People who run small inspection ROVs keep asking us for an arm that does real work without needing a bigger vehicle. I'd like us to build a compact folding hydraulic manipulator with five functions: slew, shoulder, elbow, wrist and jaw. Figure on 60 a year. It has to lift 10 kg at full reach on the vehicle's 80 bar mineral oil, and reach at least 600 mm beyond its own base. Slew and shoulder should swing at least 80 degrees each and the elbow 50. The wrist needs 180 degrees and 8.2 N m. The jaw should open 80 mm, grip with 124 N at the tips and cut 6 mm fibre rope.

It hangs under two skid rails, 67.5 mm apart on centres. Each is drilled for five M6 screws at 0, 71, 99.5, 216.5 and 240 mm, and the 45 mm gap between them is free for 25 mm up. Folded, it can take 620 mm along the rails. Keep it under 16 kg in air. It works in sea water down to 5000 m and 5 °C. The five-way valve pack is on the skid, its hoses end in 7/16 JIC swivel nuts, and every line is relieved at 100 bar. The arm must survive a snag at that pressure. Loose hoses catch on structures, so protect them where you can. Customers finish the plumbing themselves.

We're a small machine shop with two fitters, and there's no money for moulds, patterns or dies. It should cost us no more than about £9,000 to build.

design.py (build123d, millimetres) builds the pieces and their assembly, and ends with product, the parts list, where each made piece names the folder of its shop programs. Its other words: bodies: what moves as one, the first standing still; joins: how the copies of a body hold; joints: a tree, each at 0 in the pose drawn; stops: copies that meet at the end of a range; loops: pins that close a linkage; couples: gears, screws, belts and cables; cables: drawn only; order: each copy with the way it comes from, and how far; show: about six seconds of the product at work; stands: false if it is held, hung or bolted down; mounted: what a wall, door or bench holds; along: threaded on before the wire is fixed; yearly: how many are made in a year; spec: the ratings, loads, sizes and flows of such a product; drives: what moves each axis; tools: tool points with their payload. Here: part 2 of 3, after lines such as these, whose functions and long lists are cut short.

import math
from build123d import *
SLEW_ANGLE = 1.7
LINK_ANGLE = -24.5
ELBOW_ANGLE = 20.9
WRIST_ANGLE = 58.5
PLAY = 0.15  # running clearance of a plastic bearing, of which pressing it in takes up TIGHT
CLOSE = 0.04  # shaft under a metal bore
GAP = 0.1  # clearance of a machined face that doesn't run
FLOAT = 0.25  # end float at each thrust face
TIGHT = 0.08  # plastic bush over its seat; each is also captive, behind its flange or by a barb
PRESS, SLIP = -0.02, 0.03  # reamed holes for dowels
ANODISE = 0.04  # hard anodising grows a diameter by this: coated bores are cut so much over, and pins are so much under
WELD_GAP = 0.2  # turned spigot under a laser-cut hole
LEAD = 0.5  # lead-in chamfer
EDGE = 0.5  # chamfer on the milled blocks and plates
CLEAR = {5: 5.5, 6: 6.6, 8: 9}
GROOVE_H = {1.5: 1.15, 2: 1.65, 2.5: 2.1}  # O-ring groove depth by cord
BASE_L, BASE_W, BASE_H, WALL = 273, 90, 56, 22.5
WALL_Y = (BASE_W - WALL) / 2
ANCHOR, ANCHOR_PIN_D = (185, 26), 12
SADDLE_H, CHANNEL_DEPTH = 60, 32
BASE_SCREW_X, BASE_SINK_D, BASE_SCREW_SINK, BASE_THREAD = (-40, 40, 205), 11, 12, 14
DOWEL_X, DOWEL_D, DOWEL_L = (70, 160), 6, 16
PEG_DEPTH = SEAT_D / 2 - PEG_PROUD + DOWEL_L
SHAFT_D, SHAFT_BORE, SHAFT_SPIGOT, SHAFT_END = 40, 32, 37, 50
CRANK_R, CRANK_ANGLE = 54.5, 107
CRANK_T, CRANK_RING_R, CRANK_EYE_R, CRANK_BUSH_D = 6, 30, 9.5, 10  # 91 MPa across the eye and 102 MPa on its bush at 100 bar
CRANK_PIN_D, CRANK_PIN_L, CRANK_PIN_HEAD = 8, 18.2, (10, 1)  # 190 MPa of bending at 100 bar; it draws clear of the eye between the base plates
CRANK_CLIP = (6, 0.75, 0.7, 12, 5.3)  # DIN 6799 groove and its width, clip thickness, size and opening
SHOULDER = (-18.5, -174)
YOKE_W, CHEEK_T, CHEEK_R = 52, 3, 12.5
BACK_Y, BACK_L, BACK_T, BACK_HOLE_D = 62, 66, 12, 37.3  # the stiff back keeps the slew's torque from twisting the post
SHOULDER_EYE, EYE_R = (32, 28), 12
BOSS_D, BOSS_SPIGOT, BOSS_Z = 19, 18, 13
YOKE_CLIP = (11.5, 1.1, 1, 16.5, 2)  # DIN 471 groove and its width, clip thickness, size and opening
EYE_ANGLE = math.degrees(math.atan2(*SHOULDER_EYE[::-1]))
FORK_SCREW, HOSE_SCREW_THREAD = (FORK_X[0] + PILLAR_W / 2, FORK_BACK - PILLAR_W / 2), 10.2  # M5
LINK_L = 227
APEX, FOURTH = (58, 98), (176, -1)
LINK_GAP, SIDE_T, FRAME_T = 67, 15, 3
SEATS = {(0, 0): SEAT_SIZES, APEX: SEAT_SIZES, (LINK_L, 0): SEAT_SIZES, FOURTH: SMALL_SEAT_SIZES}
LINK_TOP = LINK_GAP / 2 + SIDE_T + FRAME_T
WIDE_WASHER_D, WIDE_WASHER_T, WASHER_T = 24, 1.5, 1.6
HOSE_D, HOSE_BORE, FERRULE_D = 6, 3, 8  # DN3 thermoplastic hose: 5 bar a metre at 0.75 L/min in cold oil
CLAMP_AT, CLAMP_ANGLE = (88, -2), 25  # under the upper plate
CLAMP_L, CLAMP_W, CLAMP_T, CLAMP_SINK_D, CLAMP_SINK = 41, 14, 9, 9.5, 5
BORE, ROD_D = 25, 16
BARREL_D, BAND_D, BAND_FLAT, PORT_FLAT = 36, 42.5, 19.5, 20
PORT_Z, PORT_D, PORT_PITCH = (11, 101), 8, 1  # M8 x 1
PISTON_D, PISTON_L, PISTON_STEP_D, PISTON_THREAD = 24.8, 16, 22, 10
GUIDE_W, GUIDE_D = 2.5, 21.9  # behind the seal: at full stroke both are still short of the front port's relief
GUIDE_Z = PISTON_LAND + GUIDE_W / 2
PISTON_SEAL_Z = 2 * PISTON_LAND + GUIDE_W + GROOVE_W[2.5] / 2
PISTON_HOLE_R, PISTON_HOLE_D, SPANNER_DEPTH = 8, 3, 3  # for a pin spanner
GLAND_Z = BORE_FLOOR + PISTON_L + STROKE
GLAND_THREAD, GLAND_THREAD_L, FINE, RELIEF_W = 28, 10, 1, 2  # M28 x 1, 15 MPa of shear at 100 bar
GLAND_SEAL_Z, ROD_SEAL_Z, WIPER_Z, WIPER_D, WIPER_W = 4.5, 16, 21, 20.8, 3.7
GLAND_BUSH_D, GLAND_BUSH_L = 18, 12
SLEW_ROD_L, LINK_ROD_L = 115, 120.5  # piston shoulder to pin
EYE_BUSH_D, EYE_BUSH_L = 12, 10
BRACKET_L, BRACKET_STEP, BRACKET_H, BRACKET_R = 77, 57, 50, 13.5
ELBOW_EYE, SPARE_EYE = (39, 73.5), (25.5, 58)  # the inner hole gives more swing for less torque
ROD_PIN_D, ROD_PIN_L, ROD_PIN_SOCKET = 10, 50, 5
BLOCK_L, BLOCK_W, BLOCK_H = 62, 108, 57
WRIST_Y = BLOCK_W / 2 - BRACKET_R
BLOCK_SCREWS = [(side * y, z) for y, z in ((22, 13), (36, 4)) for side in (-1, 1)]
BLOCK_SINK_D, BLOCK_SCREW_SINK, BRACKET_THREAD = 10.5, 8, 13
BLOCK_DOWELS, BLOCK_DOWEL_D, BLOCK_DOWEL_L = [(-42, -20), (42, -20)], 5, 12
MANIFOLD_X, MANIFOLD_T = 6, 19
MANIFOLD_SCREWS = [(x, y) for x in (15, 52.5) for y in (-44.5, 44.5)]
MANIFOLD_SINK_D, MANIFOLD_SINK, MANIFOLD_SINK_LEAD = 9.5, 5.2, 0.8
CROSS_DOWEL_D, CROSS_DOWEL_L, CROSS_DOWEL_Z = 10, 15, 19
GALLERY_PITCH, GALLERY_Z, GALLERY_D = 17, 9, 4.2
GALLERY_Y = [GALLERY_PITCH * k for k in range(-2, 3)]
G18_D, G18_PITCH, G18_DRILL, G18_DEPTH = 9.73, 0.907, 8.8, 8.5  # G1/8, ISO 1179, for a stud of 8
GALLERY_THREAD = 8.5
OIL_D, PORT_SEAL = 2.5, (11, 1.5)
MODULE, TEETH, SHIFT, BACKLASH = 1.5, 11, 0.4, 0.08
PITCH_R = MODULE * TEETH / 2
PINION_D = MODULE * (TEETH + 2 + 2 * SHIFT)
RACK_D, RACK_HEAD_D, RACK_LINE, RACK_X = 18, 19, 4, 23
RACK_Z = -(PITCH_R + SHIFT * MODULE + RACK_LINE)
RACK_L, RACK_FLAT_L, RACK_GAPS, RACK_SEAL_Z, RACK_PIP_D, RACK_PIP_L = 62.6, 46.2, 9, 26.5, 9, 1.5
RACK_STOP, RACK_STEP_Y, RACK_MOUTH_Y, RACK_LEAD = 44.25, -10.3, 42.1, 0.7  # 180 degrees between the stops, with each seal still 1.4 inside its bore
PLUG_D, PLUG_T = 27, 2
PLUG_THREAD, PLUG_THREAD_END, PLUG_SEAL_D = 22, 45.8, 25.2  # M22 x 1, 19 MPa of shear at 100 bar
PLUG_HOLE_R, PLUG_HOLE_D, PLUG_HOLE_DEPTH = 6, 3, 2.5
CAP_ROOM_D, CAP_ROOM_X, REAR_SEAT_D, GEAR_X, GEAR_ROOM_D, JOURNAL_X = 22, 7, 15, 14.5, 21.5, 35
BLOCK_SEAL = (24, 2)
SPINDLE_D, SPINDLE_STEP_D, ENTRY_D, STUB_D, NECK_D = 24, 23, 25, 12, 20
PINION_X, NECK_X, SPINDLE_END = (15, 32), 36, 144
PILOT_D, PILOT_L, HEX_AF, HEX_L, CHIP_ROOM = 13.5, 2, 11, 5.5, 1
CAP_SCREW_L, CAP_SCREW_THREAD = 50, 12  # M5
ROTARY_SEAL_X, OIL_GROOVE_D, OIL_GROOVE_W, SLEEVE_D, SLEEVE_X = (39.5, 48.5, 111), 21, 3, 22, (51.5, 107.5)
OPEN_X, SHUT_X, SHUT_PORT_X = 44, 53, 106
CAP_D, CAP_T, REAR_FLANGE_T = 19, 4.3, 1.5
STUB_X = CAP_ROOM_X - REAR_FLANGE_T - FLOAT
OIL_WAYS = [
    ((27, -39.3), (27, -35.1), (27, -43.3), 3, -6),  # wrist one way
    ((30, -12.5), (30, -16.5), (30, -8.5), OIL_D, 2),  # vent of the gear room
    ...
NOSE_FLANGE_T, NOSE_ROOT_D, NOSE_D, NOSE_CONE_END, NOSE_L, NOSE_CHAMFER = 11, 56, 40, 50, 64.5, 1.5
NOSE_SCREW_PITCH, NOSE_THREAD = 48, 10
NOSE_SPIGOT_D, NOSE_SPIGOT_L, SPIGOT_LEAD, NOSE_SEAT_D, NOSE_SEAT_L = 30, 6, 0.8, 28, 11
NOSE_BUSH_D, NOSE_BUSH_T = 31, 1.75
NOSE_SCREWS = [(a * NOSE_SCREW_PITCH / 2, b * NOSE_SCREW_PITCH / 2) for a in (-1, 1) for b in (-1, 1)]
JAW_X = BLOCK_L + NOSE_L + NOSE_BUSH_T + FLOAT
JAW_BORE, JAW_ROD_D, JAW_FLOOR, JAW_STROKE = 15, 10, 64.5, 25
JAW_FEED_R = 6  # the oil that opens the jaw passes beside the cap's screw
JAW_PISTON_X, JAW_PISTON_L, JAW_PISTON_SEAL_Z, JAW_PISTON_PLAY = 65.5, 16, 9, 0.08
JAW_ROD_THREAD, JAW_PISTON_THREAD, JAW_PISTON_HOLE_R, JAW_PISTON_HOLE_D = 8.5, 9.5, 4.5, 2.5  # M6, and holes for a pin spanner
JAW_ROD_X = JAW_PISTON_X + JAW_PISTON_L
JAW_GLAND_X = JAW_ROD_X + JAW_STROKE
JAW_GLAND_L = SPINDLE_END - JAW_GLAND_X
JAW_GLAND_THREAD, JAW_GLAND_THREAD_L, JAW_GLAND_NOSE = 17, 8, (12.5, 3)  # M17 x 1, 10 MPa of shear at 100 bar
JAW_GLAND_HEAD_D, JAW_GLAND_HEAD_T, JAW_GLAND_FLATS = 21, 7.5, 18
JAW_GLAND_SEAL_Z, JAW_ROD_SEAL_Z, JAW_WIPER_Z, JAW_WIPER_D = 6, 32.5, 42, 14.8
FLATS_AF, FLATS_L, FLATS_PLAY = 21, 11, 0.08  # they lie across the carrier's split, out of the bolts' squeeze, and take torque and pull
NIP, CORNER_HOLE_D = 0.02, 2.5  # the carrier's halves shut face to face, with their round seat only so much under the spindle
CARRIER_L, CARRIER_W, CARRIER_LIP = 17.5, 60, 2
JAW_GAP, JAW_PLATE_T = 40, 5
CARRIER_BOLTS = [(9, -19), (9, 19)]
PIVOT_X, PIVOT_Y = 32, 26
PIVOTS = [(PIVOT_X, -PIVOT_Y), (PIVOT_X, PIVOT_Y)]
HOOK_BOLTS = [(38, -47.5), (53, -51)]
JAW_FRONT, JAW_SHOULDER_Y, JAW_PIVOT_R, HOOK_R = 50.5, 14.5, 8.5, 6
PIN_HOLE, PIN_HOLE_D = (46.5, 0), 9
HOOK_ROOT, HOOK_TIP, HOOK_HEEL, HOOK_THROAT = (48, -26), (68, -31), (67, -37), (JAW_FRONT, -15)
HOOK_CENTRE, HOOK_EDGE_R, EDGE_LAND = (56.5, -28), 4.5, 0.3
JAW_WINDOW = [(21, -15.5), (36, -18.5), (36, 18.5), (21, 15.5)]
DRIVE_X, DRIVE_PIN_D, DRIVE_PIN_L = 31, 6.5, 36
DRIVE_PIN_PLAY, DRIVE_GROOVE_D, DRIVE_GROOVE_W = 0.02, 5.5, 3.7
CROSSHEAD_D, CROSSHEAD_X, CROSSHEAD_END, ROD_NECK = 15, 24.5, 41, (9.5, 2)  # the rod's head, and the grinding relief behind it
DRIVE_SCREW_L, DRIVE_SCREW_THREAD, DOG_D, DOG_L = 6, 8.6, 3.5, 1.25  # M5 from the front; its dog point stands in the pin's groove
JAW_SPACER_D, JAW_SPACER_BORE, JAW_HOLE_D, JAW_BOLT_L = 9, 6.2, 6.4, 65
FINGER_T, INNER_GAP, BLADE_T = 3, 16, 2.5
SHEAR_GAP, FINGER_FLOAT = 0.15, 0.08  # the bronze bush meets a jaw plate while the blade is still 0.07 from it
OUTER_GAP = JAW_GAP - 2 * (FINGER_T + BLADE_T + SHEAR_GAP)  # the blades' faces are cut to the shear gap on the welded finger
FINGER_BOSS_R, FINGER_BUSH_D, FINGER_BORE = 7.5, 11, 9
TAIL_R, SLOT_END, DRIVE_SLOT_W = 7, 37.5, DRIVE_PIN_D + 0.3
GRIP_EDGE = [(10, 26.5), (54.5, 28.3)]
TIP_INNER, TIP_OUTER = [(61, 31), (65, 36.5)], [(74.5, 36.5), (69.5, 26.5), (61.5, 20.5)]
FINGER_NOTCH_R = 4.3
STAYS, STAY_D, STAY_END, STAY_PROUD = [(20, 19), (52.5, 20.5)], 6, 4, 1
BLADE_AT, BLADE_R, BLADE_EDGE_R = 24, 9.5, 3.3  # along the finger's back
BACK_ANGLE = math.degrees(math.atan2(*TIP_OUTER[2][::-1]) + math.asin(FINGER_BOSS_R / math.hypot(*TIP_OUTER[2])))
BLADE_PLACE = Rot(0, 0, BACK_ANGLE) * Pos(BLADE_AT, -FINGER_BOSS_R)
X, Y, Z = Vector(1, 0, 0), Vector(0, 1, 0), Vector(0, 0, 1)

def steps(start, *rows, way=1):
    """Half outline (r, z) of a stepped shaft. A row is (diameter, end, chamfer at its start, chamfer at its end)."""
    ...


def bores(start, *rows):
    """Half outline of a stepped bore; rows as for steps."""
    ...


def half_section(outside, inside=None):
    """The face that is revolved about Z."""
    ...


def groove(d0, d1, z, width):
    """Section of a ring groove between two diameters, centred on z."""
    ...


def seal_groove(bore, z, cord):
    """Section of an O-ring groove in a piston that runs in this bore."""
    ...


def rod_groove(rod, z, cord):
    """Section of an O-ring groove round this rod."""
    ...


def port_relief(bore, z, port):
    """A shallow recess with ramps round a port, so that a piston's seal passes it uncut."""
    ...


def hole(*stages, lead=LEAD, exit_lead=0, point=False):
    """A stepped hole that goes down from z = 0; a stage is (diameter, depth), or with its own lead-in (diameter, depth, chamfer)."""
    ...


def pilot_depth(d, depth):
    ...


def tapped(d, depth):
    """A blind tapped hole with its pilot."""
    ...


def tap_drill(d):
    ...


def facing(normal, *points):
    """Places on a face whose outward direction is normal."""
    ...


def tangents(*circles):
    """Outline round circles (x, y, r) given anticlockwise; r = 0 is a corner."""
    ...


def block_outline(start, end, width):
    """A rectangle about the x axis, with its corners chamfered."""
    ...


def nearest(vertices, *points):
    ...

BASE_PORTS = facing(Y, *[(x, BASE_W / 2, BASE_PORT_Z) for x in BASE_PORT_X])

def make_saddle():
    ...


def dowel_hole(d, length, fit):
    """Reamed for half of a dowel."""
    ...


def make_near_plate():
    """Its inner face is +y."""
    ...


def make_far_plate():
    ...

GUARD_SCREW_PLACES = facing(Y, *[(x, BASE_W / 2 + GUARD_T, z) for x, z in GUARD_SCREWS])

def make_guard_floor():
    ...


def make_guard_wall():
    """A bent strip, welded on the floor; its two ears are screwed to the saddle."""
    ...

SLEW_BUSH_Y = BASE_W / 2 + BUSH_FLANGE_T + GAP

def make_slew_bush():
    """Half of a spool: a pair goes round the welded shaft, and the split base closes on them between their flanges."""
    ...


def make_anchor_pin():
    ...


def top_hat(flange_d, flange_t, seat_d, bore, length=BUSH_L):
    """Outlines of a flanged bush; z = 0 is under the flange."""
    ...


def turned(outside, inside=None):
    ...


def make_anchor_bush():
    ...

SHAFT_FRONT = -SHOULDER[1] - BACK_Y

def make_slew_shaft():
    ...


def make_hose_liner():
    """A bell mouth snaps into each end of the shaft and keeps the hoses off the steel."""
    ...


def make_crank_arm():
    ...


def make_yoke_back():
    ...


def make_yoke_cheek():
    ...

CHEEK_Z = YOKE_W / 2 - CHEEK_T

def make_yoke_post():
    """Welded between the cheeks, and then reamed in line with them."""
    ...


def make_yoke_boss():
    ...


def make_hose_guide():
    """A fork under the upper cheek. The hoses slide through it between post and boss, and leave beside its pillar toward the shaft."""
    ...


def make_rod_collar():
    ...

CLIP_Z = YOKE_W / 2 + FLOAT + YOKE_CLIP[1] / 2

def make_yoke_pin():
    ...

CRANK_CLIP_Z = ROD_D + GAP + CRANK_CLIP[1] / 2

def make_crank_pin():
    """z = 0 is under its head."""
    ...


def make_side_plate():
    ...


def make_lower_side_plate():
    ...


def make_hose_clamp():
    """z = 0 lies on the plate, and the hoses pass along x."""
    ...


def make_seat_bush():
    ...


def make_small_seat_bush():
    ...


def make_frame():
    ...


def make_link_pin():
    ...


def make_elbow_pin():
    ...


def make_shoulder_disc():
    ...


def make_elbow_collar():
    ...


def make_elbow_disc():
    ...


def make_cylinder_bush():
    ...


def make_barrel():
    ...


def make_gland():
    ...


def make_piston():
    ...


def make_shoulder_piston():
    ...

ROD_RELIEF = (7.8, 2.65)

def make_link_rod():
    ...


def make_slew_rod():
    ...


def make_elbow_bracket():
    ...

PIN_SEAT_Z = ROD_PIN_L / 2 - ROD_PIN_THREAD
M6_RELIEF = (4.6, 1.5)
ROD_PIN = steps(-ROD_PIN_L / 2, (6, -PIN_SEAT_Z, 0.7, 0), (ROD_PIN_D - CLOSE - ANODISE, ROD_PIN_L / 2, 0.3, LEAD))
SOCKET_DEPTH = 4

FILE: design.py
def make_rod_pin():
    with BuildPart() as pin:
        revolve(half_section(ROD_PIN), Axis.Z)
        revolve(groove(M6_RELIEF[0], 7, -PIN_SEAT_Z - M6_RELIEF[1] / 2, M6_RELIEF[1]), Axis.Z, mode=Mode.SUBTRACT)
        with Locations((0, 0, ROD_PIN_L / 2)):
            add(hole((ROD_PIN_SOCKET + 0.1, SOCKET_DEPTH + 2), lead=0, point=True), mode=Mode.SUBTRACT)
        with BuildSketch(Plane.XY.offset(ROD_PIN_L / 2)):
            RegularPolygon(ROD_PIN_SOCKET / 2, 6, major_radius=False)
        extrude(amount=-SOCKET_DEPTH, mode=Mode.SUBTRACT)
    return pin.part


CROSS_DOWEL_DEPTH = BLOCK_W / 2 - abs(MANIFOLD_SCREWS[0][1]) + CROSS_DOWEL_L / 2
BLOCK_SEAL_D = BLOCK_SEAL[0] + 2 * BLOCK_SEAL[1]
# Stages (diameter, depth) of the three large holes
SPINDLE_BORE = [
    (NOSE_SPIGOT_D + ANODISE, NOSE_SPIGOT_L + 0.2), (ENTRY_D, BLOCK_L - SLEEVE_X[0]), (SPINDLE_D, BLOCK_L - OPEN_X + OIL_GROOVE_W / 2, LEAD),
    (SPINDLE_STEP_D, BLOCK_L - JOURNAL_X, LEAD), (GEAR_ROOM_D, BLOCK_L - GEAR_X), (REAR_SEAT_D, BLOCK_L),
]
CAP_ROOM = [(BLOCK_SEAL_D, GROOVE_H[2] - 0.1), (CAP_ROOM_D, CAP_ROOM_X)]
RACK_BORE = [
    (PLUG_D + 0.2, PLUG_T), (PLUG_SEAL_D, PLUG_T + GROOVE_H[1.5]), (PLUG_THREAD, BLOCK_W / 2 - PLUG_THREAD_END + FINE),
    (PLUG_THREAD - FINE, BLOCK_W / 2 - RACK_MOUTH_Y), (RACK_HEAD_D, BLOCK_W / 2 - RACK_STEP_Y, RACK_LEAD),
    (RACK_D, BLOCK_W / 2 + RACK_STOP - 0.8, LEAD), (RACK_D - 0.25, BLOCK_W / 2 + RACK_STOP),
]


def make_wrist_block():
    with BuildPart() as block:
        extrude(block_outline(0, BLOCK_L, BLOCK_W), amount=BLOCK_H / 2, both=True)
        chamfer(block.edges().filter_by(Plane.XY), EDGE)
        with Locations(*facing(X, (BLOCK_L, 0, 0))):
            add(hole(*SPINDLE_BORE, lead=SPIGOT_LEAD), mode=Mode.SUBTRACT)
        with Locations(*facing(-X, (0, 0, 0))):
            add(hole(*CAP_ROOM, lead=0), mode=Mode.SUBTRACT)
        with Locations(*facing(Y, (RACK_X, BLOCK_W / 2, RACK_Z))):
            add(hole(*RACK_BORE, lead=0.3), mode=Mode.SUBTRACT)
        for _, _, place, d, end in OIL_WAYS:
            with Locations((*place, BLOCK_H / 2)):
                add(hole((d, BLOCK_H / 2 - end), lead=0, point=True), mode=Mode.SUBTRACT)
        for x, y in MANIFOLD_SCREWS:
            side = math.copysign(1, y)
            with Locations(*facing(Y * side, (x, side * BLOCK_W / 2, CROSS_DOWEL_Z))):
                add(hole((CROSS_DOWEL_D + GAP, CROSS_DOWEL_DEPTH), lead=0.3), mode=Mode.SUBTRACT)
            with Locations((x, y, BLOCK_H / 2)):
                add(hole((CLEAR[5], BLOCK_H / 2 - CROSS_DOWEL_Z), lead=0), mode=Mode.SUBTRACT)
        with Locations(*facing(X, *[(BLOCK_L, y, z) for y, z in BLOCK_SCREWS])):
            add(hole((BLOCK_SINK_D, BLOCK_SCREW_SINK), (CLEAR[6], BLOCK_L), lead=0), mode=Mode.SUBTRACT)
        with Locations(*facing(X, *[(BLOCK_L, y, z) for y, z in NOSE_SCREWS])):
            add(tapped(5, NOSE_THREAD), mode=Mode.SUBTRACT)
        with Locations(*facing(-X, *[(0, y, z) for y, z in BLOCK_DOWELS])):
            add(dowel_hole(BLOCK_DOWEL_D, BLOCK_DOWEL_L, SLIP), mode=Mode.SUBTRACT)
    return block.part


PORT_SEAL_D = PORT_SEAL[0] + 2 * PORT_SEAL[1]


def make_manifold():
    """z = 0 lies on the wrist block."""
    with BuildPart() as manifold:
        extrude(block_outline(MANIFOLD_X, BLOCK_L, BLOCK_W), amount=MANIFOLD_T)
        chamfer(manifold.edges().filter_by(Plane.XY), EDGE)
        with Locations(*facing(-X, *[(MANIFOLD_X, y, GALLERY_Z) for y in GALLERY_Y])):
            add(hole((G18_D, G18_DEPTH), (G18_DRILL, G18_DEPTH + 2), lead=0.3, point=True), mode=Mode.SUBTRACT)
        with Locations(*facing(X, *[(BLOCK_L, y, GALLERY_Z) for y in GALLERY_Y])):
            add(hole((5, GALLERY_THREAD), (GALLERY_D, BLOCK_L - MANIFOLD_X), lead=0), mode=Mode.SUBTRACT)
        for seal, riser, *_ in OIL_WAYS:
            with Locations(*facing(-Z, (*seal, 0))):
                add(hole((PORT_SEAL_D, GROOVE_H[1.5]), lead=0), mode=Mode.SUBTRACT)
            with Locations(*facing(-Z, (*riser, 0))):
                add(hole((OIL_D, GALLERY_Z), lead=0, point=True), mode=Mode.SUBTRACT)
        with Locations(*[(x, y, MANIFOLD_T) for x, y in MANIFOLD_SCREWS]):
            add(hole((MANIFOLD_SINK_D, MANIFOLD_SINK), (CLEAR[5], MANIFOLD_T), lead=MANIFOLD_SINK_LEAD), mode=Mode.SUBTRACT)
    return manifold.part


NOSE_BLANK_D = 81
NOSE = (
    steps(-NOSE_SPIGOT_L, (NOSE_SPIGOT_D - CLOSE - ANODISE, 0, LEAD, 0), (NOSE_BLANK_D, NOSE_FLANGE_T, 0, 0))
    + [(NOSE_ROOT_D / 2, NOSE_FLANGE_T)] + steps(NOSE_CONE_END, (NOSE_D, NOSE_L, 0, NOSE_CHAMFER)),
    bores(-NOSE_SPIGOT_L, (SPINDLE_D, NOSE_L - NOSE_SEAT_L, 1, LEAD), (NOSE_SEAT_D + ANODISE, NOSE_L, 0, 0.3)),
)


def make_nose():
    with BuildPart() as nose:
        revolve(half_section(*NOSE), Axis.Z)
        revolve(seal_groove(NOSE_SPIGOT_D, -NOSE_SPIGOT_L / 2, 1.5), Axis.Z, mode=Mode.SUBTRACT)
        extrude(block_outline(-BLOCK_H / 2, BLOCK_H / 2, BLOCK_H), amount=NOSE_L, both=True, mode=Mode.INTERSECT)
        with Locations(*NOSE_SCREWS):
            Hole(CLEAR[5] / 2)
    return nose.part


NOSE_BUSH = top_hat(NOSE_BUSH_D, NOSE_BUSH_T, NOSE_SEAT_D, SPINDLE_D, NOSE_SEAT_L - 0.5)
REAR_BUSH = top_hat(CAP_D, REAR_FLANGE_T, REAR_SEAT_D, STUB_D, GEAR_X - CAP_ROOM_X)


def make_nose_bush():
    return turned(*NOSE_BUSH)


def make_rear_bush():
    return turned(*REAR_BUSH)


RACK = steps(-RACK_L / 2, (RACK_PIP_D, RACK_PIP_L - RACK_L / 2, 0, 0), (RACK_D - CLOSE, RACK_FLAT_L / 2, 0.3, 0),
             (RACK_HEAD_D - CLOSE, RACK_L / 2 - RACK_PIP_L, 0, 0.3), (RACK_PIP_D, RACK_L / 2, 0, 0))
RACK_SEALS = [(RACK_D, -RACK_SEAL_Z), (RACK_HEAD_D, RACK_SEAL_Z)]


def make_rack():
    """A double-ended piston; its teeth point to +x."""
    slope = math.tan(math.radians(20))
    half = math.pi * MODULE / 4 + BACKLASH / 2
    with BuildPart() as rack:
        revolve(half_section(RACK), Axis.Z)
        for bore, z in RACK_SEALS:
            revolve(seal_groove(bore, z, 2), Axis.Z, mode=Mode.SUBTRACT)
        with Locations((RACK_LINE + MODULE, 0, 0)):
            Box(RACK_D, RACK_D, RACK_FLAT_L, align=(Align.MIN, Align.CENTER, Align.CENTER), mode=Mode.SUBTRACT)
        with BuildSketch(Plane.XZ):
            with Locations((RACK_LINE, 0)), GridLocations(0, math.pi * MODULE, 1, RACK_GAPS):
                flank = [(h * MODULE, half + h * MODULE * slope) for h in (-1.25, 1.25)]
                Polygon(*[(x, -z) for x, z in flank], *flank[::-1], align=None)
        extrude(amount=RACK_D, both=True, mode=Mode.SUBTRACT)
    return rack.part


PLUG_L = BLOCK_W / 2 - RACK_STOP
RACK_PLUG = steps(0, (RACK_D - 1, PLUG_THREAD_END - RACK_STOP, 0.3, 0), (PLUG_THREAD, PLUG_L - PLUG_T, 0.7, 0), (PLUG_D, PLUG_L, 0, 0.3))
PLUG_RELIEF = (PLUG_THREAD - 1.4, 1.5)


def make_rack_plug():
    with BuildPart() as plug:
        revolve(half_section(RACK_PLUG), Axis.Z)
        revolve(groove(PLUG_RELIEF[0], PLUG_THREAD + 1, PLUG_L - PLUG_T - PLUG_RELIEF[1] / 2, PLUG_RELIEF[1]), Axis.Z, mode=Mode.SUBTRACT)
        with Locations((0, 0, PLUG_L)), PolarLocations(PLUG_HOLE_R, 2):
            add(hole((PLUG_HOLE_D, PLUG_HOLE_DEPTH), lead=0, point=True), mode=Mode.SUBTRACT)
    return plug.part


def pinion_outline():
    """Involute teeth, the first on +x."""
    angle = math.radians(20)
    base, root, tip = PITCH_R * math.cos(angle), PITCH_R - (1.25 - SHIFT) * MODULE, PINION_D / 2
    half = (math.pi / 2 + 2 * SHIFT * math.tan(angle) - BACKLASH / MODULE) / TEETH + math.tan(angle) - angle

    def flank(r, side, k):
        a = math.acos(min(base / r, 1))
        turn = k * math.tau / TEETH + side * (half - math.tan(a) + a)
        return (r * math.cos(turn), r * math.sin(turn))

    radii = [base + (tip - base) * f for f in (0, 0.1, 0.3, 0.6, 1)]
    with BuildSketch() as teeth:
        with BuildLine():
            for k in range(TEETH):
                for side in (-1, 1):
                    Line(flank(root, side, k), flank(base, side, k))
                    Spline(*[flank(r, side, k) for r in radii])
                RadiusArc(flank(tip, -1, k), flank(tip, 1, k), -tip)
                RadiusArc(flank(root, 1, k), flank(root, -1, k + 1), -root)
        make_face()
    return teeth.sketch


HEX_X = PINION_X[1] + PILOT_L, PINION_X[1] + PILOT_L + HEX_L
PINION = (
    steps(STUB_X, (STUB_D - PLAY, PINION_X[0], LEAD, 0), (PINION_D, PINION_X[1], 0, 0), (PILOT_D - CLOSE, HEX_X[1], 0, 1)),
    bores(STUB_X, (CLEAR[5], HEX_X[1], 0, 0)),
)


def make_pinion():
    """z is measured from the wrist block's rear face. Its stub runs in the rear bush."""
    with BuildPart() as pinion:
        revolve(half_section(*PINION), Axis.Z)
        with BuildSketch(Plane.XY.offset(PINION_X[0])):
            Circle(PINION_D)
            add(pinion_outline(), mode=Mode.SUBTRACT)
        extrude(amount=PINION_X[1] - PINION_X[0], mode=Mode.SUBTRACT)
        with BuildSketch(Plane.XY.offset(HEX_X[0])):
            Circle(PILOT_D)
            RegularPolygon((HEX_AF - CLOSE) / 2, 6, major_radius=False, mode=Mode.SUBTRACT)
        extrude(amount=HEX_L, mode=Mode.SUBTRACT)
    return pinion.part


JAW_THREAD_X = SPINDLE_END - JAW_GLAND_THREAD_L - LEAD
SPINDLE_OUTSIDE = steps(PINION_X[1], (NECK_D, NECK_X, 0.3, 0), (SPINDLE_STEP_D - PLAY, OPEN_X + OIL_GROOVE_W / 2, LEAD, 0), (SPINDLE_D - PLAY, SPINDLE_END, 0, LEAD))
ROTARY_SEALS = list(zip((SPINDLE_STEP_D, SPINDLE_D, SPINDLE_D), ROTARY_SEAL_X))
JAW_BORE_PILOT = JAW_BORE - 0.25
JAW_PORT_RELIEF = port_relief(JAW_BORE, SHUT_PORT_X, OIL_D)
SPINDLE_INSIDE = (
    [(0, PINION_X[1]), (0, JAW_FLOOR)] + bores(JAW_FLOOR, (JAW_BORE_PILOT, JAW_FLOOR + 0.8, 0, 0)) + [(JAW_BORE / 2, JAW_FLOOR + 0.8)] + JAW_PORT_RELIEF
    + bores(JAW_GLAND_X, (JAW_BORE, JAW_THREAD_X - RELIEF_W, 0, 0.5), (JAW_GLAND_THREAD + 0.3, JAW_THREAD_X, 0, 0), (JAW_GLAND_THREAD, SPINDLE_END, 0, 0.3))[1:]
)
SOCKET_X, SOCKET_FLOOR = HEX_X[1] + FLOAT, HEX_X[1] + CHIP_ROOM
SOCKET = bores(PINION_X[1], (PILOT_D, HEX_X[0] + FLOAT, 0.3, 0), (HEX_AF + GAP, SOCKET_FLOOR, 0, 0))
CROSS_HOLE_DEPTH, JAW_FEED_L = SPINDLE_D / 2 - JAW_FEED_R + 0.75, JAW_FLOOR - OPEN_X


def make_spindle():
    """z is measured from the wrist block's rear face. The jaw cylinder lies inside."""
    with BuildPart() as spindle:
        revolve(half_section(SPINDLE_OUTSIDE, SPINDLE_INSIDE), Axis.Z)
        revolve(half_section(SOCKET), Axis.Z, mode=Mode.SUBTRACT)
        with BuildSketch(Plane.XY.offset(PINION_X[1])):
            RegularPolygon(HEX_AF / 2, 6, major_radius=False)
        extrude(amount=SOCKET_X - PINION_X[1], mode=Mode.SUBTRACT)
        with Locations(*facing(-Z, (0, 0, SOCKET_FLOOR))):
            add(hole((5, CAP_SCREW_THREAD), (tap_drill(5), pilot_depth(5, CAP_SCREW_THREAD)), lead=0, point=True), mode=Mode.SUBTRACT)
        for bore, x in ROTARY_SEALS:
            revolve(seal_groove(bore, x, 2), Axis.Z, mode=Mode.SUBTRACT)
        revolve(groove(OIL_GROOVE_D, SPINDLE_D, OPEN_X, OIL_GROOVE_W), Axis.Z, mode=Mode.SUBTRACT)
        revolve(groove(SLEEVE_D, SPINDLE_D, sum(SLEEVE_X) / 2, SLEEVE_X[1] - SLEEVE_X[0]), Axis.Z, mode=Mode.SUBTRACT)
        with Locations(*facing(Y, (0, SPINDLE_D / 2, OPEN_X), (0, SPINDLE_D / 2, SHUT_PORT_X))):
            add(hole((OIL_D, CROSS_HOLE_DEPTH), lead=0, point=True), mode=Mode.SUBTRACT)
        with Locations((0, JAW_FEED_R, JAW_FLOOR)):
            add(hole((OIL_D, JAW_FEED_L), lead=0, point=True), mode=Mode.SUBTRACT)
        with Locations(*[(0, side * (FLATS_AF / 2 + 2), JAW_X + FLATS_L / 2) for side in (-1, 1)]):
            Box(SPINDLE_D, 4, FLATS_L, mode=Mode.SUBTRACT)
    return spindle.part


SINK_D = 11.2  # ISO 10642 M5
SPINDLE_CAP = steps(0, (CAP_D, CAP_T, LEAD, 0.3)), bores(0, (CLEAR[5], CAP_T, (SINK_D - CLEAR[5]) / 2, 0))


def make_spindle_cap():
    return turned(*SPINDLE_CAP)


# ---------------------------------------------------------------- Jaw

JAW_PISTON = steps(0, (JAW_BORE - JAW_PISTON_PLAY, JAW_PISTON_L, LEAD, LEAD))


def make_jaw_piston():
    """Bronze, so that it runs in the spindle without a guide ring."""
    with BuildPart() as body:
        revolve(half_section(JAW_PISTON), Axis.Z)
        revolve(seal_groove(JAW_BORE, JAW_PISTON_SEAL_Z, 2), Axis.Z, mode=Mode.SUBTRACT)
        with Locations((0, 0, JAW_PISTON_L)):
            add(tapped(6, JAW_PISTON_THREAD), mode=Mode.SUBTRACT)
        with Locations(*facing(-Z, (JAW_PISTON_HOLE_R, 0, 0), (-JAW_PISTON_HOLE_R, 0, 0))):
            add(hole((JAW_PISTON_HOLE_D, SPANNER_DEPTH), lead=0, point=True), mode=Mode.SUBTRACT)
    return body.part


JAW_ROD_L, JAW_ROD_PIN, JAW_ROD_END = [JAW_X + x - JAW_ROD_X for x in (CROSSHEAD_X, DRIVE_X, CROSSHEAD_END)]
JAW_ROD = steps(-JAW_ROD_THREAD, (6, 0, 0.7, 0), (JAW_ROD_D - CLOSE, JAW_ROD_L, 1, 0), (CROSSHEAD_D, JAW_ROD_END, LEAD, 1))


def make_jaw_rod():
    """Rod and crosshead in one; z = 0 is the piston's shoulder. A bar in the pin's hole holds it while the piston is tightened."""
    with BuildPart() as rod:
        revolve(half_section(JAW_ROD), Axis.Z)
        revolve(groove(M6_RELIEF[0], 7, -M6_RELIEF[1] / 2, M6_RELIEF[1]), Axis.Z, mode=Mode.SUBTRACT)
        revolve(groove(ROD_NECK[0], JAW_ROD_D + 1, JAW_ROD_L - ROD_NECK[1] / 2, ROD_NECK[1]), Axis.Z, mode=Mode.SUBTRACT)
        with Locations((0, 0, JAW_ROD_END)):
            add(tapped(5, DRIVE_SCREW_THREAD), mode=Mode.SUBTRACT)
        with Locations((0, 0, JAW_ROD_PIN)):
            Cylinder(DRIVE_PIN_D / 2, CROSSHEAD_D + 1, rotation=(0, 90, 0), mode=Mode.SUBTRACT)
    return rod.part


DRIVE_PIN = steps(-DRIVE_PIN_L / 2, (DRIVE_PIN_D - DRIVE_PIN_PLAY, DRIVE_PIN_L / 2, LEAD, LEAD))


def make_drive_pin():
    """The crosshead's reamed hole bears it; the screw in its groove only keeps it from sliding out."""
    with BuildPart() as pin:
        revolve(half_section(DRIVE_PIN), Axis.Z)
        revolve(groove(DRIVE_GROOVE_D, DRIVE_PIN_D, 0, DRIVE_GROOVE_W), Axis.Z, mode=Mode.SUBTRACT)
    return pin.part


JAW_GLAND = (
    steps(0, (*JAW_GLAND_NOSE, 0.3, 0), (JAW_BORE - CLOSE, JAW_GLAND_L - JAW_GLAND_THREAD_L, 0.3, 0), (JAW_GLAND_THREAD, JAW_GLAND_L, 0.7, 0),
          (JAW_GLAND_HEAD_D, JAW_GLAND_L + JAW_GLAND_HEAD_T, 0, 0.3)),
    bores(0, (JAW_ROD_D, JAW_GLAND_L + JAW_GLAND_HEAD_T, 0.3, 0.3)),
)


def make_jaw_gland():
    with BuildPart() as gland:
        revolve(half_section(*JAW_GLAND), Axis.Z)
        revolve(seal_groove(JAW_BORE, JAW_GLAND_SEAL_Z, 1.5), Axis.Z, mode=Mode.SUBTRACT)
        revolve(rod_groove(JAW_ROD_D, JAW_ROD_SEAL_Z, 2), Axis.Z, mode=Mode.SUBTRACT)
        revolve(groove(JAW_ROD_D, JAW_WIPER_D, JAW_WIPER_Z, WIPER_W), Axis.Z, mode=Mode.SUBTRACT)
        revolve(groove(JAW_GLAND_THREAD - 1.4, JAW_GLAND_THREAD + 1, JAW_GLAND_L - 0.75, 1.5), Axis.Z, mode=Mode.SUBTRACT)
        Box(JAW_GLAND_FLATS, JAW_GLAND_HEAD_D + 1, 3 * JAW_GLAND_L, mode=Mode.INTERSECT)
    return gland.part


CARRIER_SEAT_R, CARRIER_FLAT = (SPINDLE_D - PLAY - NIP) / 2, (FLATS_AF + FLATS_PLAY) / 2
CARRIER_CORNERS = [(side * CARRIER_FLAT, math.sqrt(CARRIER_SEAT_R**2 - CARRIER_FLAT**2)) for side in (-1, 1)]


def make_carrier():
    """One half; z = 0 is the split. Its seat is round in front, and has the spindle's flats behind."""
    with BuildPart() as carrier:
        Box(CARRIER_L, CARRIER_W, JAW_GAP / 2, align=(Align.MIN, Align.CENTER, Align.MIN))
        Box(CARRIER_LIP, CARRIER_W, JAW_GAP / 2 + JAW_PLATE_T, align=(Align.MIN, Align.CENTER, Align.MIN))
        with BuildSketch(Plane.YZ):
            Circle(CARRIER_SEAT_R)
            Rectangle(2 * CARRIER_FLAT, SPINDLE_D, mode=Mode.INTERSECT)
            with Locations(*CARRIER_CORNERS):
                Circle(CORNER_HOLE_D / 2)
        extrude(amount=CARRIER_L, mode=Mode.SUBTRACT)
        with BuildSketch(Plane.YZ.offset(FLATS_L - GAP)):
            Circle(CARRIER_SEAT_R)
        extrude(amount=CARRIER_L, mode=Mode.SUBTRACT)
        with Locations(*CARRIER_BOLTS):
            Hole(CLEAR[6] / 2)
    return carrier.part


def make_near_jaw_plate():
    """z = 0 is its inner face, on which the hook's cutting edge lies."""
    with BuildPart() as plate:
        with BuildSketch() as outline:
            corner = [(CARRIER_LIP + FLOAT, CARRIER_W / 2), (CARRIER_LIP + FLOAT, -CARRIER_W / 2)]
            front = [HOOK_HEEL, HOOK_TIP, HOOK_ROOT, HOOK_THROAT, (JAW_FRONT, JAW_SHOULDER_Y)]
            add(tangents(*[(*p, 0) for p in corner], *[(*p, HOOK_R) for p in HOOK_BOLTS], *[(*p, 0) for p in front], (*PIVOTS[1], JAW_PIVOT_R)))
            fillet(nearest(outline.vertices(), HOOK_ROOT, HOOK_HEEL, (JAW_FRONT, JAW_SHOULDER_Y)), 2)
            with Locations(PIN_HOLE):
                Circle(PIN_HOLE_D / 2, mode=Mode.SUBTRACT)
            fillet(nearest(outline.vertices(), (JAW_FRONT, 2), (JAW_FRONT, -2)), 0.6)
            Polygon(*JAW_WINDOW, align=None, mode=Mode.SUBTRACT)
            fillet(nearest(outline.vertices(), *JAW_WINDOW), 1.5)
            with Locations(*CARRIER_BOLTS, *PIVOTS, *HOOK_BOLTS):
                Circle(JAW_HOLE_D / 2, mode=Mode.SUBTRACT)
        extrude(amount=JAW_PLATE_T)
        with Locations((*HOOK_CENTRE, JAW_PLATE_T)):
            add(hole((2 * HOOK_EDGE_R, JAW_PLATE_T), lead=JAW_PLATE_T - EDGE_LAND), mode=Mode.SUBTRACT)
    return plate.part


def make_far_jaw_plate():
    with BuildPart() as plate:
        add(make_near_jaw_plate())
        mirror(about=Plane.XZ, mode=Mode.REPLACE)
    return plate.part


def finger_outline():
    slot_x = DRIVE_X - PIVOT_X
    heel = Vector(0, -FINGER_BOSS_R).rotate(Axis.Z, BACK_ANGLE)
    with BuildSketch() as outline:
        with BuildLine():
            Line(heel, TIP_OUTER[2])
            ThreePointArc(*TIP_OUTER[::-1])
            Line(TIP_OUTER[0], TIP_INNER[1])
            ThreePointArc(TIP_INNER[1], TIP_INNER[0], GRIP_EDGE[1])
            Polyline(GRIP_EDGE[1], GRIP_EDGE[0], (slot_x + TAIL_R, PIVOT_Y + 4), (slot_x + TAIL_R, SLOT_END))
            CenterArc((slot_x, SLOT_END), TAIL_R, 0, 180)
            Line((slot_x - TAIL_R, SLOT_END), (-FINGER_BOSS_R, 0))
            CenterArc((0, 0), FINGER_BOSS_R, 180, 90 + BACK_ANGLE)
        make_face()
        with Locations((PIN_HOLE[0] - PIVOT_X - LEAD, PIVOT_Y)):
            Circle(FINGER_NOTCH_R, mode=Mode.SUBTRACT)
        SlotCenterPoint((slot_x, (PIVOT_Y - 1 + SLOT_END) / 2), (slot_x, SLOT_END), DRIVE_SLOT_W, mode=Mode.SUBTRACT)
        Circle(FINGER_BUSH_D / 2, mode=Mode.SUBTRACT)
        with Locations(*STAYS):
            Circle((STAY_END + WELD_GAP) / 2, mode=Mode.SUBTRACT)
    return outline.sketch

def make_inner_finger():
    with BuildPart() as finger:
        extrude(finger_outline(), amount=FINGER_T)
    return finger.part


def make_outer_finger():
    """Notched behind the blade."""
    with BuildPart() as finger:
        extrude(finger_outline(), amount=FINGER_T)
        with Locations(BLADE_PLACE):
            Hole(BLADE_EDGE_R + BLADE_T - EDGE_LAND)
    return finger.part


def make_blade():
    """A half ring; its edge lies at z = BLADE_T, against the side plate."""
    with BuildPart() as blade:
        Cylinder(BLADE_R, BLADE_T, arc_size=180, align=None)
        with Locations(*facing(-Z, (0, 0, 0))):
            add(hole((2 * BLADE_EDGE_R, BLADE_T), lead=BLADE_T - EDGE_LAND), mode=Mode.SUBTRACT)
    return blade.part


def stay_outline(gap):
    end = gap / 2 + FINGER_T + STAY_PROUD
    return steps(-end, (STAY_END, -gap / 2, 0.8, 0), (STAY_D, gap / 2, 0, 0), (STAY_END, end, 0, 0.8))


def make_long_stay():
    return turned(stay_outline(OUTER_GAP))


def make_short_stay():
    return turned(stay_outline(INNER_GAP))


BRONZE_PRESS, BRONZE_CLOSURE = 0.05, 0.04  # the finger plates close the bush's bore by up to so much, which comes off the sleeve
FINGER_BUSH_Z = JAW_GAP / 2 - FINGER_FLOAT
FINGER_BUSH = steps(-FINGER_BUSH_Z, (FINGER_BUSH_D + BRONZE_PRESS, FINGER_BUSH_Z, 0.3, 0.3)), bores(-FINGER_BUSH_Z, (FINGER_BORE, FINGER_BUSH_Z, 0, 0))
JAW_SPACER = steps(-JAW_GAP / 2, (JAW_SPACER_D, JAW_GAP / 2, 0.3, 0.3)), bores(-JAW_GAP / 2, (JAW_SPACER_BORE, JAW_GAP / 2, 0, 0))
PIVOT_SLEEVE = steps(-JAW_GAP / 2, (FINGER_BORE - BRONZE_CLOSURE - CLOSE, JAW_GAP / 2, 0.2, 0.2)), JAW_SPACER[1]


def make_pivot_sleeve():
    """The bolt clamps it between the jaw plates, and the finger turns on it."""
    return turned(*PIVOT_SLEEVE)


def make_finger_bush():
    """Its ends are the finger's thrust faces."""
    return turned(*FINGER_BUSH)


def make_jaw_spacer():
    return turned(*JAW_SPACER)


# ---------------------------------------------------------------- Bought parts

SOCKET_HEAD = {5: (8.5, 4), 6: (10, 5), 8: (13, 6)}  # head diameter, key


def hex_socket(key, z, depth):
    with BuildPart(mode=Mode.PRIVATE) as socket:
        with BuildSketch(Plane.XY.offset(z)):
            RegularPolygon(key / 2, 6, major_radius=False)
        extrude(amount=-depth)
    return socket.part


def hexagon(af, z, height):
    """A hexagon with its corners chamfered."""
    with BuildPart(mode=Mode.PRIVATE) as body:
        with BuildSketch(Plane.XY.offset(z)):
            RegularPolygon(af / 2, 6, major_radius=False)
        extrude(amount=height)
        revolve(half_section(steps(z, (1.2 * af, z + height, 0.09 * af, 0.09 * af))), Axis.Z, mode=Mode.INTERSECT)
    return body.part


def socket_screw(outline, key, depth):
    with BuildPart() as screw:
        revolve(half_section(outline), Axis.Z)
        add(hex_socket(key, outline[-1][1], depth), mode=Mode.SUBTRACT)
    return screw.part


def make_cap_screw(d, length):
    head, key = SOCKET_HEAD[d]
    return socket_screw(steps(-length, (d, 0, 0.6, 0), (head, d, 0, 0.05 * head)), key, 0.55 * d)


def make_button_screw():
    return socket_screw(steps(-8, (5, 0, 0.6, 0), (9.5, 0.4, 0, 0)) + [(4.3, 1.1), (3.3, 2.1), (1.9, 2.75)], 3, 1.8)


def make_countersunk_screw():
    return socket_screw(steps(-CAP_SCREW_L, (5, -3.1, 0.5, 0)) + [(SINK_D / 2, 0)], 3, 2.2)


def make_set_screw():
    return socket_screw(steps(-DRIVE_SCREW_L, (DOG_D, DOG_L - DRIVE_SCREW_L, 0, 0), (5, 0, 0.75, 0)), 2.5, 2)


def make_hex_bolt():
    with BuildPart() as bolt:
        revolve(half_section(steps(-JAW_BOLT_L, (6, 0, 0.6, 0))), Axis.Z)
        add(hexagon(10, 0, 4))
    return bolt.part


def make_lock_nut(d):
    af, body, top = {6: (10, 5.2, 7), 8: (13, 6.8, 9.2)}[d]
    with BuildPart() as nut:
        add(hexagon(af, 0, body))
        revolve(half_section([(0.47 * af, body), (0.4 * af, top)]), Axis.Z)
        Hole(d / 2)
    return nut.part


def make_ring(bore, d, length):
    """A washer or a wrapped bush."""
    return turned(steps(0, (d, length, 0, 0)), bores(0, (bore, length, 0, 0)))


def split_ring(bore, d, length, gap):
    with BuildPart() as ring:
        add(make_ring(bore, d, length))
        Box(d, gap, 3 * length, align=(Align.MIN, Align.CENTER, Align.CENTER), mode=Mode.SUBTRACT)
    return ring.part


def make_guide_ring():
    return split_ring(GUIDE_D, BORE - CLOSE, GUIDE_W, 1)


def make_circlip(groove_d, _, thickness, d, opening):
    return split_ring(groove_d, d, thickness, opening)


def make_dowel(d, length):
    return turned(steps(0, (d, length, 0.1 * d, 0.1 * d)))


def make_o_ring(bore, cord):
    with BuildPart() as ring:
        Torus((bore + cord) / 2, cord / 2)
    return ring.part


def make_wiper(rod, d):
    half = WIPER_W / 2
    return turned([(d / 2, -half), (d / 2, half)], [(rod / 2 + 0.6, -half), (rod / 2 - 0.2, half)])


def make_cross_dowel():
    with BuildPart() as nut:
        revolve(half_section(steps(-CROSS_DOWEL_L / 2, (CROSS_DOWEL_D, CROSS_DOWEL_L / 2, LEAD, LEAD))), Axis.Z)
        Cylinder(2.5, CROSS_DOWEL_D + 1, rotation=(90, 0, 0), mode=Mode.SUBTRACT)
    return nut.part


FITTING_STUD, FITTING_L, FITTING_BORE = 8, 19, 4
JIC_D, JIC_PITCH, JIC_L = 11.1, 1.27, 8  # 7/16-20


def make_fitting():
    """G1/8 stud with a captive seal, to 7/16-20 JIC."""
    with BuildPart() as fitting:
        revolve(half_section(steps(-FITTING_STUD, (G18_D, 0, 0.6, 0), (13.5, 2, 0, 0.5), (11, 4, 0, 0), (9.5, FITTING_L - JIC_L, 0, 0), (JIC_D, FITTING_L, 0.6, 0.8))), Axis.Z)
        add(hexagon(14, 4, 5.5))
        Hole(FITTING_BORE / 2)
    return fitting.part


def make_fitting_cap():
    return turned(steps(-5, (FITTING_BORE + TIGHT, 0, 0.5, 0), (11, 2.5, 0, 0), (14, 3.7, 0, 0)), [(0, -5), (0, 1), (3.5, 1), (3.5, 3.7)])


def make_port_cap(d):
    return turned(steps(-4, (d, 0, 0.5, 0), (d + 4, 3.5, 0, 0.6)), [(0, -4), (0, 1), (2.5, 1), (2.5, 3.5)])


BANJO_STUD, BANJO_AXIS, BANJO_TAIL = 7, 5, 22  # DIN 7642 eye on a DIN 7643 bolt


def make_banjo():
    """Low M8 x 1 banjo with its hollow bolt and bonded seals; the swaged tail points along +x."""
    with BuildPart() as banjo:
        revolve(half_section(steps(-BANJO_STUD, (PORT_D, 0, 0.5, 0), (13, 2 * BANJO_AXIS, 0, 0))), Axis.Z)
        add(hexagon(12, 2 * BANJO_AXIS, 4))
        with BuildSketch(Plane.YZ):
            with Locations((0, BANJO_AXIS)):
                Circle(FERRULE_D / 2)
        extrude(amount=BANJO_TAIL)
        with BuildSketch(Plane.YZ):
            with Locations((0, BANJO_AXIS)):
                Circle(HOSE_BORE / 2)
        extrude(amount=BANJO_TAIL, mode=Mode.SUBTRACT)
        with Locations((0, 0, BANJO_AXIS + 2)):
            add(hole((4, BANJO_AXIS + 2 + BANJO_STUD), lead=0), mode=Mode.SUBTRACT)
    return banjo.part


HOSE_END_L, HOSE_END_AF = 30, 14


def make_hose_end():
    """Swaged ferrule with a 7/16-20 JIC swivel nut."""
    with BuildPart() as end:
        revolve(half_section(steps(0, (FERRULE_D, HOSE_END_L - 12, 0.5, 0))), Axis.Z)
        add(hexagon(HOSE_END_AF, HOSE_END_L - 12, 12))
        with Locations((0, 0, HOSE_END_L)):
            add(hole((JIC_D, JIC_L), (HOSE_BORE, HOSE_END_L)), mode=Mode.SUBTRACT)
    return end.part


# ---------------------------------------------------------------- Places

BASE = Pos(0, 0, SADDLE_H)
ARM = BASE * Rot(0, -SLEW_ANGLE, 0)
CRANK = ARM * Rot(90, 0, 0) * Rot(0, 0, CRANK_ANGLE)
YOKE = ARM * Pos(*SHOULDER)
FORK = YOKE * Rot(0, 0, EYE_ANGLE)
LINK = YOKE * Rot(0, 0, LINK_ANGLE)
CLAMP = LINK * Pos(*CLAMP_AT, LINK_GAP / 2) * Rot(0, 0, CLAMP_ANGLE)
FOREARM = LINK * Pos(LINK_L, 0) * Rot(0, 0, ELBOW_ANGLE)
WRIST = FOREARM * Pos(BRACKET_L, WRIST_Y)
MANIFOLD = WRIST * Pos(0, 0, BLOCK_H / 2)
ALONG, FLIP = Rot(0, 90, 0), Rot(180, 0, 0)
AXIAL = WRIST * ALONG
ROLLED = WRIST * Rot(WRIST_ANGLE, 0, 0)
SPINDLE = ROLLED * ALONG
RACK_OFFSET = PITCH_R * math.radians(WRIST_ANGLE)
RACK_AXIS = WRIST * Plane((RACK_X, 0, RACK_Z), x_dir=Z, z_dir=Y).location
JAW = ROLLED * Pos(JAW_X, 0, 0)
OUTER = JAW * Pos(*PIVOTS[0])
INNER = JAW * Pos(*PIVOTS[1]) * FLIP
JAW_BOLTS = CARRIER_BOLTS + PIVOTS + HOOK_BOLTS
JAW_TOP = JAW_GAP / 2 + JAW_PLATE_T
SIDES = (Location(), FLIP)


def spot(place, *point):
    return (place * Pos(*point)).position


def way(place, direction):
    return spot(place, *direction) - place.position


def cylinder(anchor, eye, pivot):
    """The barrel's place, and the length between its pins."""
    return Plane(anchor, x_dir=pivot, z_dir=eye - anchor).location, (eye - anchor).length


UP = way(ARM, Z)
SLEW_EYE_AT, SHOULDER_EYE_AT, ELBOW_EYE_AT = spot(CRANK, CRANK_R, 0), spot(YOKE, *SHOULDER_EYE), spot(FOREARM, *ELBOW_EYE)
SLEW_CYL, SLEW_SPAN = cylinder(spot(BASE, ANCHOR[0], 0, ANCHOR[1]), SLEW_EYE_AT, -Y)
SHOULDER_CYL, SHOULDER_SPAN = cylinder(spot(LINK, *FOURTH), SHOULDER_EYE_AT, UP)
ELBOW_CYL, ELBOW_SPAN = cylinder(spot(LINK, *APEX), ELBOW_EYE_AT, UP)
BARRELS = [SLEW_CYL, SHOULDER_CYL, ELBOW_CYL]
GLANDS = [place * Pos(0, 0, GLAND_Z) for place in BARRELS]
ROD_OUT = [SLEW_SPAN - SLEW_ROD_L, SHOULDER_SPAN - LINK_ROD_L, ELBOW_SPAN - LINK_ROD_L]
RODS = [place * Pos(0, 0, out) for place, out in zip(BARRELS, ROD_OUT)]
PISTONS = [place * Pos(0, 0, -PISTON_L) for place in RODS]
PORTS = [[place * Plane((0, PORT_FLAT, z), x_dir=Z, z_dir=Y).location for z in PORT_Z] for place in BARRELS]
BANJO_TURNS = (37, 162, 37, 156)
BANJOS = [port * Rot(0, 0, turn) for port, turn in zip(PORTS[1] + PORTS[2], BANJO_TURNS)]
# Each hose's way (x, y, z, heading, climb): on the link before the clamp, after it, and through the guide. No bend is under three diameters at any swing
HOSE_WAYS = [
    ([(120, 13, 30, 228, 2)], (52, -9, 24, 155, -26), [(19, -2, 13, 74, 5), (22, 8, 14, 69, 9)]),
    ([(124, 20, 21, 289, 27), (121, 1, 29, 236, 13)], (59, -19, 28, 162, -11), [(13, -7, 18, 64, -3), (19, 13, 18, 64, 3)]),
    ([(111, 40, 30, 275, 2)], (58, -1, 24, 167, -28), [(23, -3, 18, 79, 0), (26, 6, 18, 63, 3)]),
    ([(105, 39, 25, 258, 12)], (58, 7, 28, 166, -14), [(28, -4, 14, 90, -10), (30, 6, 13, 66, -2)]),
]
HOSE_LANES = [(2, 3), (-5, 5), (5, 9), (11, 2)]  # in one half of the shaft; the other is for the wrist's lines
LOOP_FAN = 3  # behind the base the slack loops spread to so many times their heights in the shaft
HOSE_ENDS = [BASE * port * Pos(0, 0, FITTING_L - JIC_L + HOSE_END_L) * FLIP for port in BASE_PORTS]
CRANK_PIN_HEAD_AT = RODS[0] * Pos((ROD_D - CLOSE) / 2, 0, SLEW_ROD_L) * Rot(0, -90, 0)
PIVOT_BUSHES = [ALONG * side * Pos(0, 0, -BAND_FLAT) for side in SIDES]

if __name__ == "__main__":
    o_ring, ring, cap_screw = make_o_ring, make_ring, make_cap_screw
    m6_washer, shoulder_disc, seat_bush = ring(6.4, 12, WASHER_T), make_shoulder_disc(), make_seat_bush()
    slew_bush, anchor_bush, cheek, rod_collar, boss = make_slew_bush(), make_anchor_bush(), make_yoke_cheek(), make_rod_collar(), make_yoke_boss()
    frame, cross_pin, cylinder_bush, barrel, gland = make_frame(), make_link_pin(), make_cylinder_bush(), make_barrel(), make_gland()
    plain_piston, link_rod, carrier, blade = make_piston(), make_link_rod(), make_carrier(), make_blade()
    outer_finger, inner_finger, fitting, banjo, jaw_bolt = make_outer_finger(), make_inner_finger(), make_fitting(), make_banjo(), make_hex_bolt()
    base_sides = [BASE * Rot(turn, 0, 0) for turn in (90, -90)]
    link_faces = lambda x, y, z=0: [LINK * Pos(x, y) * side * Pos(0, 0, LINK_TOP + z) for side in SIDES]
    seat = lambda place, side: LINK * Pos(*place) * side * Pos(0, 0, LINK_GAP / 2)
    assembly = Compound(children=[
        BASE * make_saddle(),  # Saddle-1
        BASE * Pos(0, -WALL_Y) * make_near_plate(),  # Near plate-1
        BASE * Pos(0, WALL_Y) * make_far_plate(),  # Far plate-1
        *[BASE * Pos(x, y, BASE_SCREW_SINK - SADDLE_H) * FLIP * cap_screw(6, 60) for y in (-WALL_Y, WALL_Y) for x in BASE_SCREW_X],  # Base screw
        *[BASE * Pos(x, y, -DOWEL_L / 2) * make_dowel(DOWEL_D, DOWEL_L) for y in (-WALL_Y, WALL_Y) for x in DOWEL_X],  # Base dowel
        *[BASE * Pos(0, y, -PEG_DEPTH) * make_dowel(DOWEL_D, DOWEL_L) for y in (-WALL_Y, WALL_Y)],  # Bush dowel
        *[side * Pos(0, 0, SLEW_BUSH_Y) * FLIP * Rot(0, 0, turn) * slew_bush for side, turns in zip(base_sides, ((0, 180), (180, 0))) for turn in turns],  # Slew bush
        Pos(ANCHOR[0], 0, ANCHOR[1]) * base_sides[0] * make_anchor_pin(),  # Anchor pin-1
        *[Pos(ANCHOR[0], 0, ANCHOR[1]) * side * Pos(0, 0, BASE_W / 2) * ring(8.4, 16, WASHER_T) for side in base_sides],  # Anchor washer
        *[Pos(ANCHOR[0], 0, ANCHOR[1]) * side * Pos(0, 0, BASE_W / 2 + WASHER_T) * make_lock_nut(8) for side in base_sides],  # Anchor nut
        CRANK * make_slew_shaft(),  # Slew shaft-1
        *[CRANK * place * make_hose_liner() for place in (Pos(0, 0, SHAFT_FRONT) * FLIP, Pos(0, 0, -SHAFT_END))],  # Hose liner
        CRANK * Pos(0, 0, -CRANK_T / 2) * make_crank_arm(),  # Crank arm-1
        CRANK * Pos(CRANK_R, 0, -CRANK_T / 2) * ring(CRANK_PIN_D, CRANK_BUSH_D, CRANK_T),  # Crank bush-1
        ARM * Rot(90, 0, 0) * Pos(0, 0, SHAFT_FRONT - BACK_T) * make_yoke_back(),  # Yoke back-1
        *[YOKE * Pos(0, 0, z) * cheek for z in (CHEEK_Z, -YOKE_W / 2)],  # Yoke cheek
        YOKE * make_yoke_post(),  # Yoke post-1
        *[YOKE * Pos(*SHOULDER_EYE) * side * boss for side in SIDES],  # Yoke boss
        *[YOKE * Pos(*SHOULDER_EYE) * side * Pos(0, 0, BOSS_Z) * rod_collar for side in SIDES],  # Rod collar
        YOKE * Pos(*SHOULDER_EYE) * make_yoke_pin(),  # Yoke pin-1
        *[YOKE * Pos(*SHOULDER_EYE) * side * Pos(0, 0, CLIP_Z - YOKE_CLIP[2] / 2) * make_circlip(*YOKE_CLIP) for side in SIDES],  # Circlip
        YOKE * Pos(0, 0, -YOKE_W / 2) * shoulder_disc,  # White shoulder disc-1
        YOKE * FLIP * Pos(0, 0, -YOKE_W / 2) * shoulder_disc,  # Black shoulder disc-1
        FORK * make_hose_guide(),  # Hose guide-1
        LINK * Pos(0, 0, LINK_GAP / 2) * make_side_plate(),  # Side plate-1
        LINK * Pos(0, 0, -LINK_GAP / 2) * make_lower_side_plate(),  # Lower side plate-1
        *[seat(p, side) * seat_bush for side in SIDES for p in SEATS if p != FOURTH],  # Seat bush
        *[seat(FOURTH, side) * make_small_seat_bush() for side in SIDES],  # Small seat bush
        CLAMP * make_hose_clamp(),  # Hose clamp-1
        *[place * cap_screw(5, 12) for place in (FORK * Pos(*FORK_SCREW, YOKE_W / 2), CLAMP * Pos(0, 0, CLAMP_SINK - CLAMP_T) * FLIP)],  # Hose screw
        *[LINK * Pos(0, 0, z) * frame for z in (LINK_TOP - FRAME_T, -LINK_TOP)],  # Frame
        *[LINK * Pos(*p) * cross_pin for p in ((0, 0), APEX, FOURTH)],  # Link pin
        LINK * Pos(LINK_L, 0) * make_elbow_pin(),  # Elbow pin-1
        *[place * ring(6.4, WIDE_WASHER_D, WIDE_WASHER_T) for place in link_faces(0, 0) + link_faces(*APEX)],  # Wide washer
        *[place * m6_washer for place in link_faces(*FOURTH)],  # Link washer
        *[place * ring(8.4, WIDE_WASHER_D, 2) for place in link_faces(LINK_L, 0)],  # Elbow washer
        *[place * cap_screw(6, 16) for place in link_faces(0, 0, WIDE_WASHER_T) + link_faces(*APEX, WIDE_WASHER_T) + link_faces(*FOURTH, WASHER_T)],  # Link screw
        *[place * cap_screw(8, 20) for place in link_faces(LINK_L, 0, 2)],  # Elbow screw
        *[place * barrel for place in BARRELS],  # Barrel
        *[SLEW_CYL * place * anchor_bush for place in PIVOT_BUSHES],  # Anchor bush
        *[body * place * cylinder_bush for body in BARRELS[1:] for place in PIVOT_BUSHES],  # Cylinder bush
        *[place * gland for place in GLANDS],  # Gland
        *[place * ring(ROD_D, GLAND_BUSH_D, GLAND_BUSH_L) for place in GLANDS],  # Gland bush
        *[place * Pos(0, 0, GLAND_SEAL_Z) * o_ring(21, 2) for place in GLANDS],  # Gland seal
        *[place * Pos(0, 0, ROD_SEAL_Z) * o_ring(15.5, 2.5) for place in GLANDS],  # Rod seal
        *[place * Pos(0, 0, WIPER_Z) * make_wiper(ROD_D, WIPER_D) for place in GLANDS],  # Wiper
        RODS[0] * make_slew_rod(),  # Slew rod-1
        CRANK_PIN_HEAD_AT * make_crank_pin(),  # Crank pin-1
        CRANK_PIN_HEAD_AT * Pos(0, 0, CRANK_CLIP_Z - CRANK_CLIP[2] / 2) * Rot(0, 0, -90) * make_circlip(*CRANK_CLIP),  # Crank clip-1
        *[place * link_rod for place in RODS[1:]],  # Link rod
        RODS[2] * Pos(-EYE_BUSH_L / 2, 0, LINK_ROD_L) * ALONG * ring(ROD_PIN_D, EYE_BUSH_D, EYE_BUSH_L),  # Eye bush-1
        *[place * Pos(0, 0, -ROD_RELIEF[1] / 2) * o_ring(7.5, 2) for place in RODS],  # Thread seal
        *[place * plain_piston for place in PISTONS[::2]],  # Piston
        PISTONS[1] * make_shoulder_piston(),  # Shoulder piston-1
        *[place * Pos(0, 0, PISTON_SEAL_Z) * o_ring(20.5, 2.5) for place in PISTONS],  # Piston seal
        *[place * Pos(0, 0, GUIDE_Z - GUIDE_W / 2) * make_guide_ring() for place in PISTONS],  # Guide ring
        *[place * make_port_cap(PORT_D) for place in PORTS[0]],  # Port cap
        *[BASE * port * fitting for port in BASE_PORTS],  # Base fitting
        *[BASE * port * Pos(0, 0, -WALL) * FLIP * make_port_cap(G18_D) for port in BASE_PORTS],  # Base cap
        *[place * banjo for place in BANJOS],  # Banjo
        *[place * make_hose_end() for place in HOSE_ENDS],  # Hose end
        BASE * make_guard_floor(),  # Guard floor-1
        BASE * make_guard_wall(),  # Guard wall-1
        *[BASE * place * cap_screw(5, 12) for place in GUARD_SCREW_PLACES],  # Guard screw
        FOREARM * make_elbow_bracket(),  # Elbow bracket-1
        FOREARM * Pos(*ELBOW_EYE) * make_rod_pin(),  # Rod pin-1
        FOREARM * Pos(0, 0, -BRACKET_H / 2) * make_elbow_disc(),  # Elbow disc-1
        FOREARM * FLIP * Pos(0, 0, -BRACKET_H / 2) * make_elbow_collar(),  # Elbow collar-1
        WRIST * make_wrist_block(),  # Wrist block-1
        *[WRIST * Pos(BLOCK_L - BLOCK_SCREW_SINK, y, z) * ALONG * cap_screw(6, 65) for y, z in BLOCK_SCREWS],  # Block screw
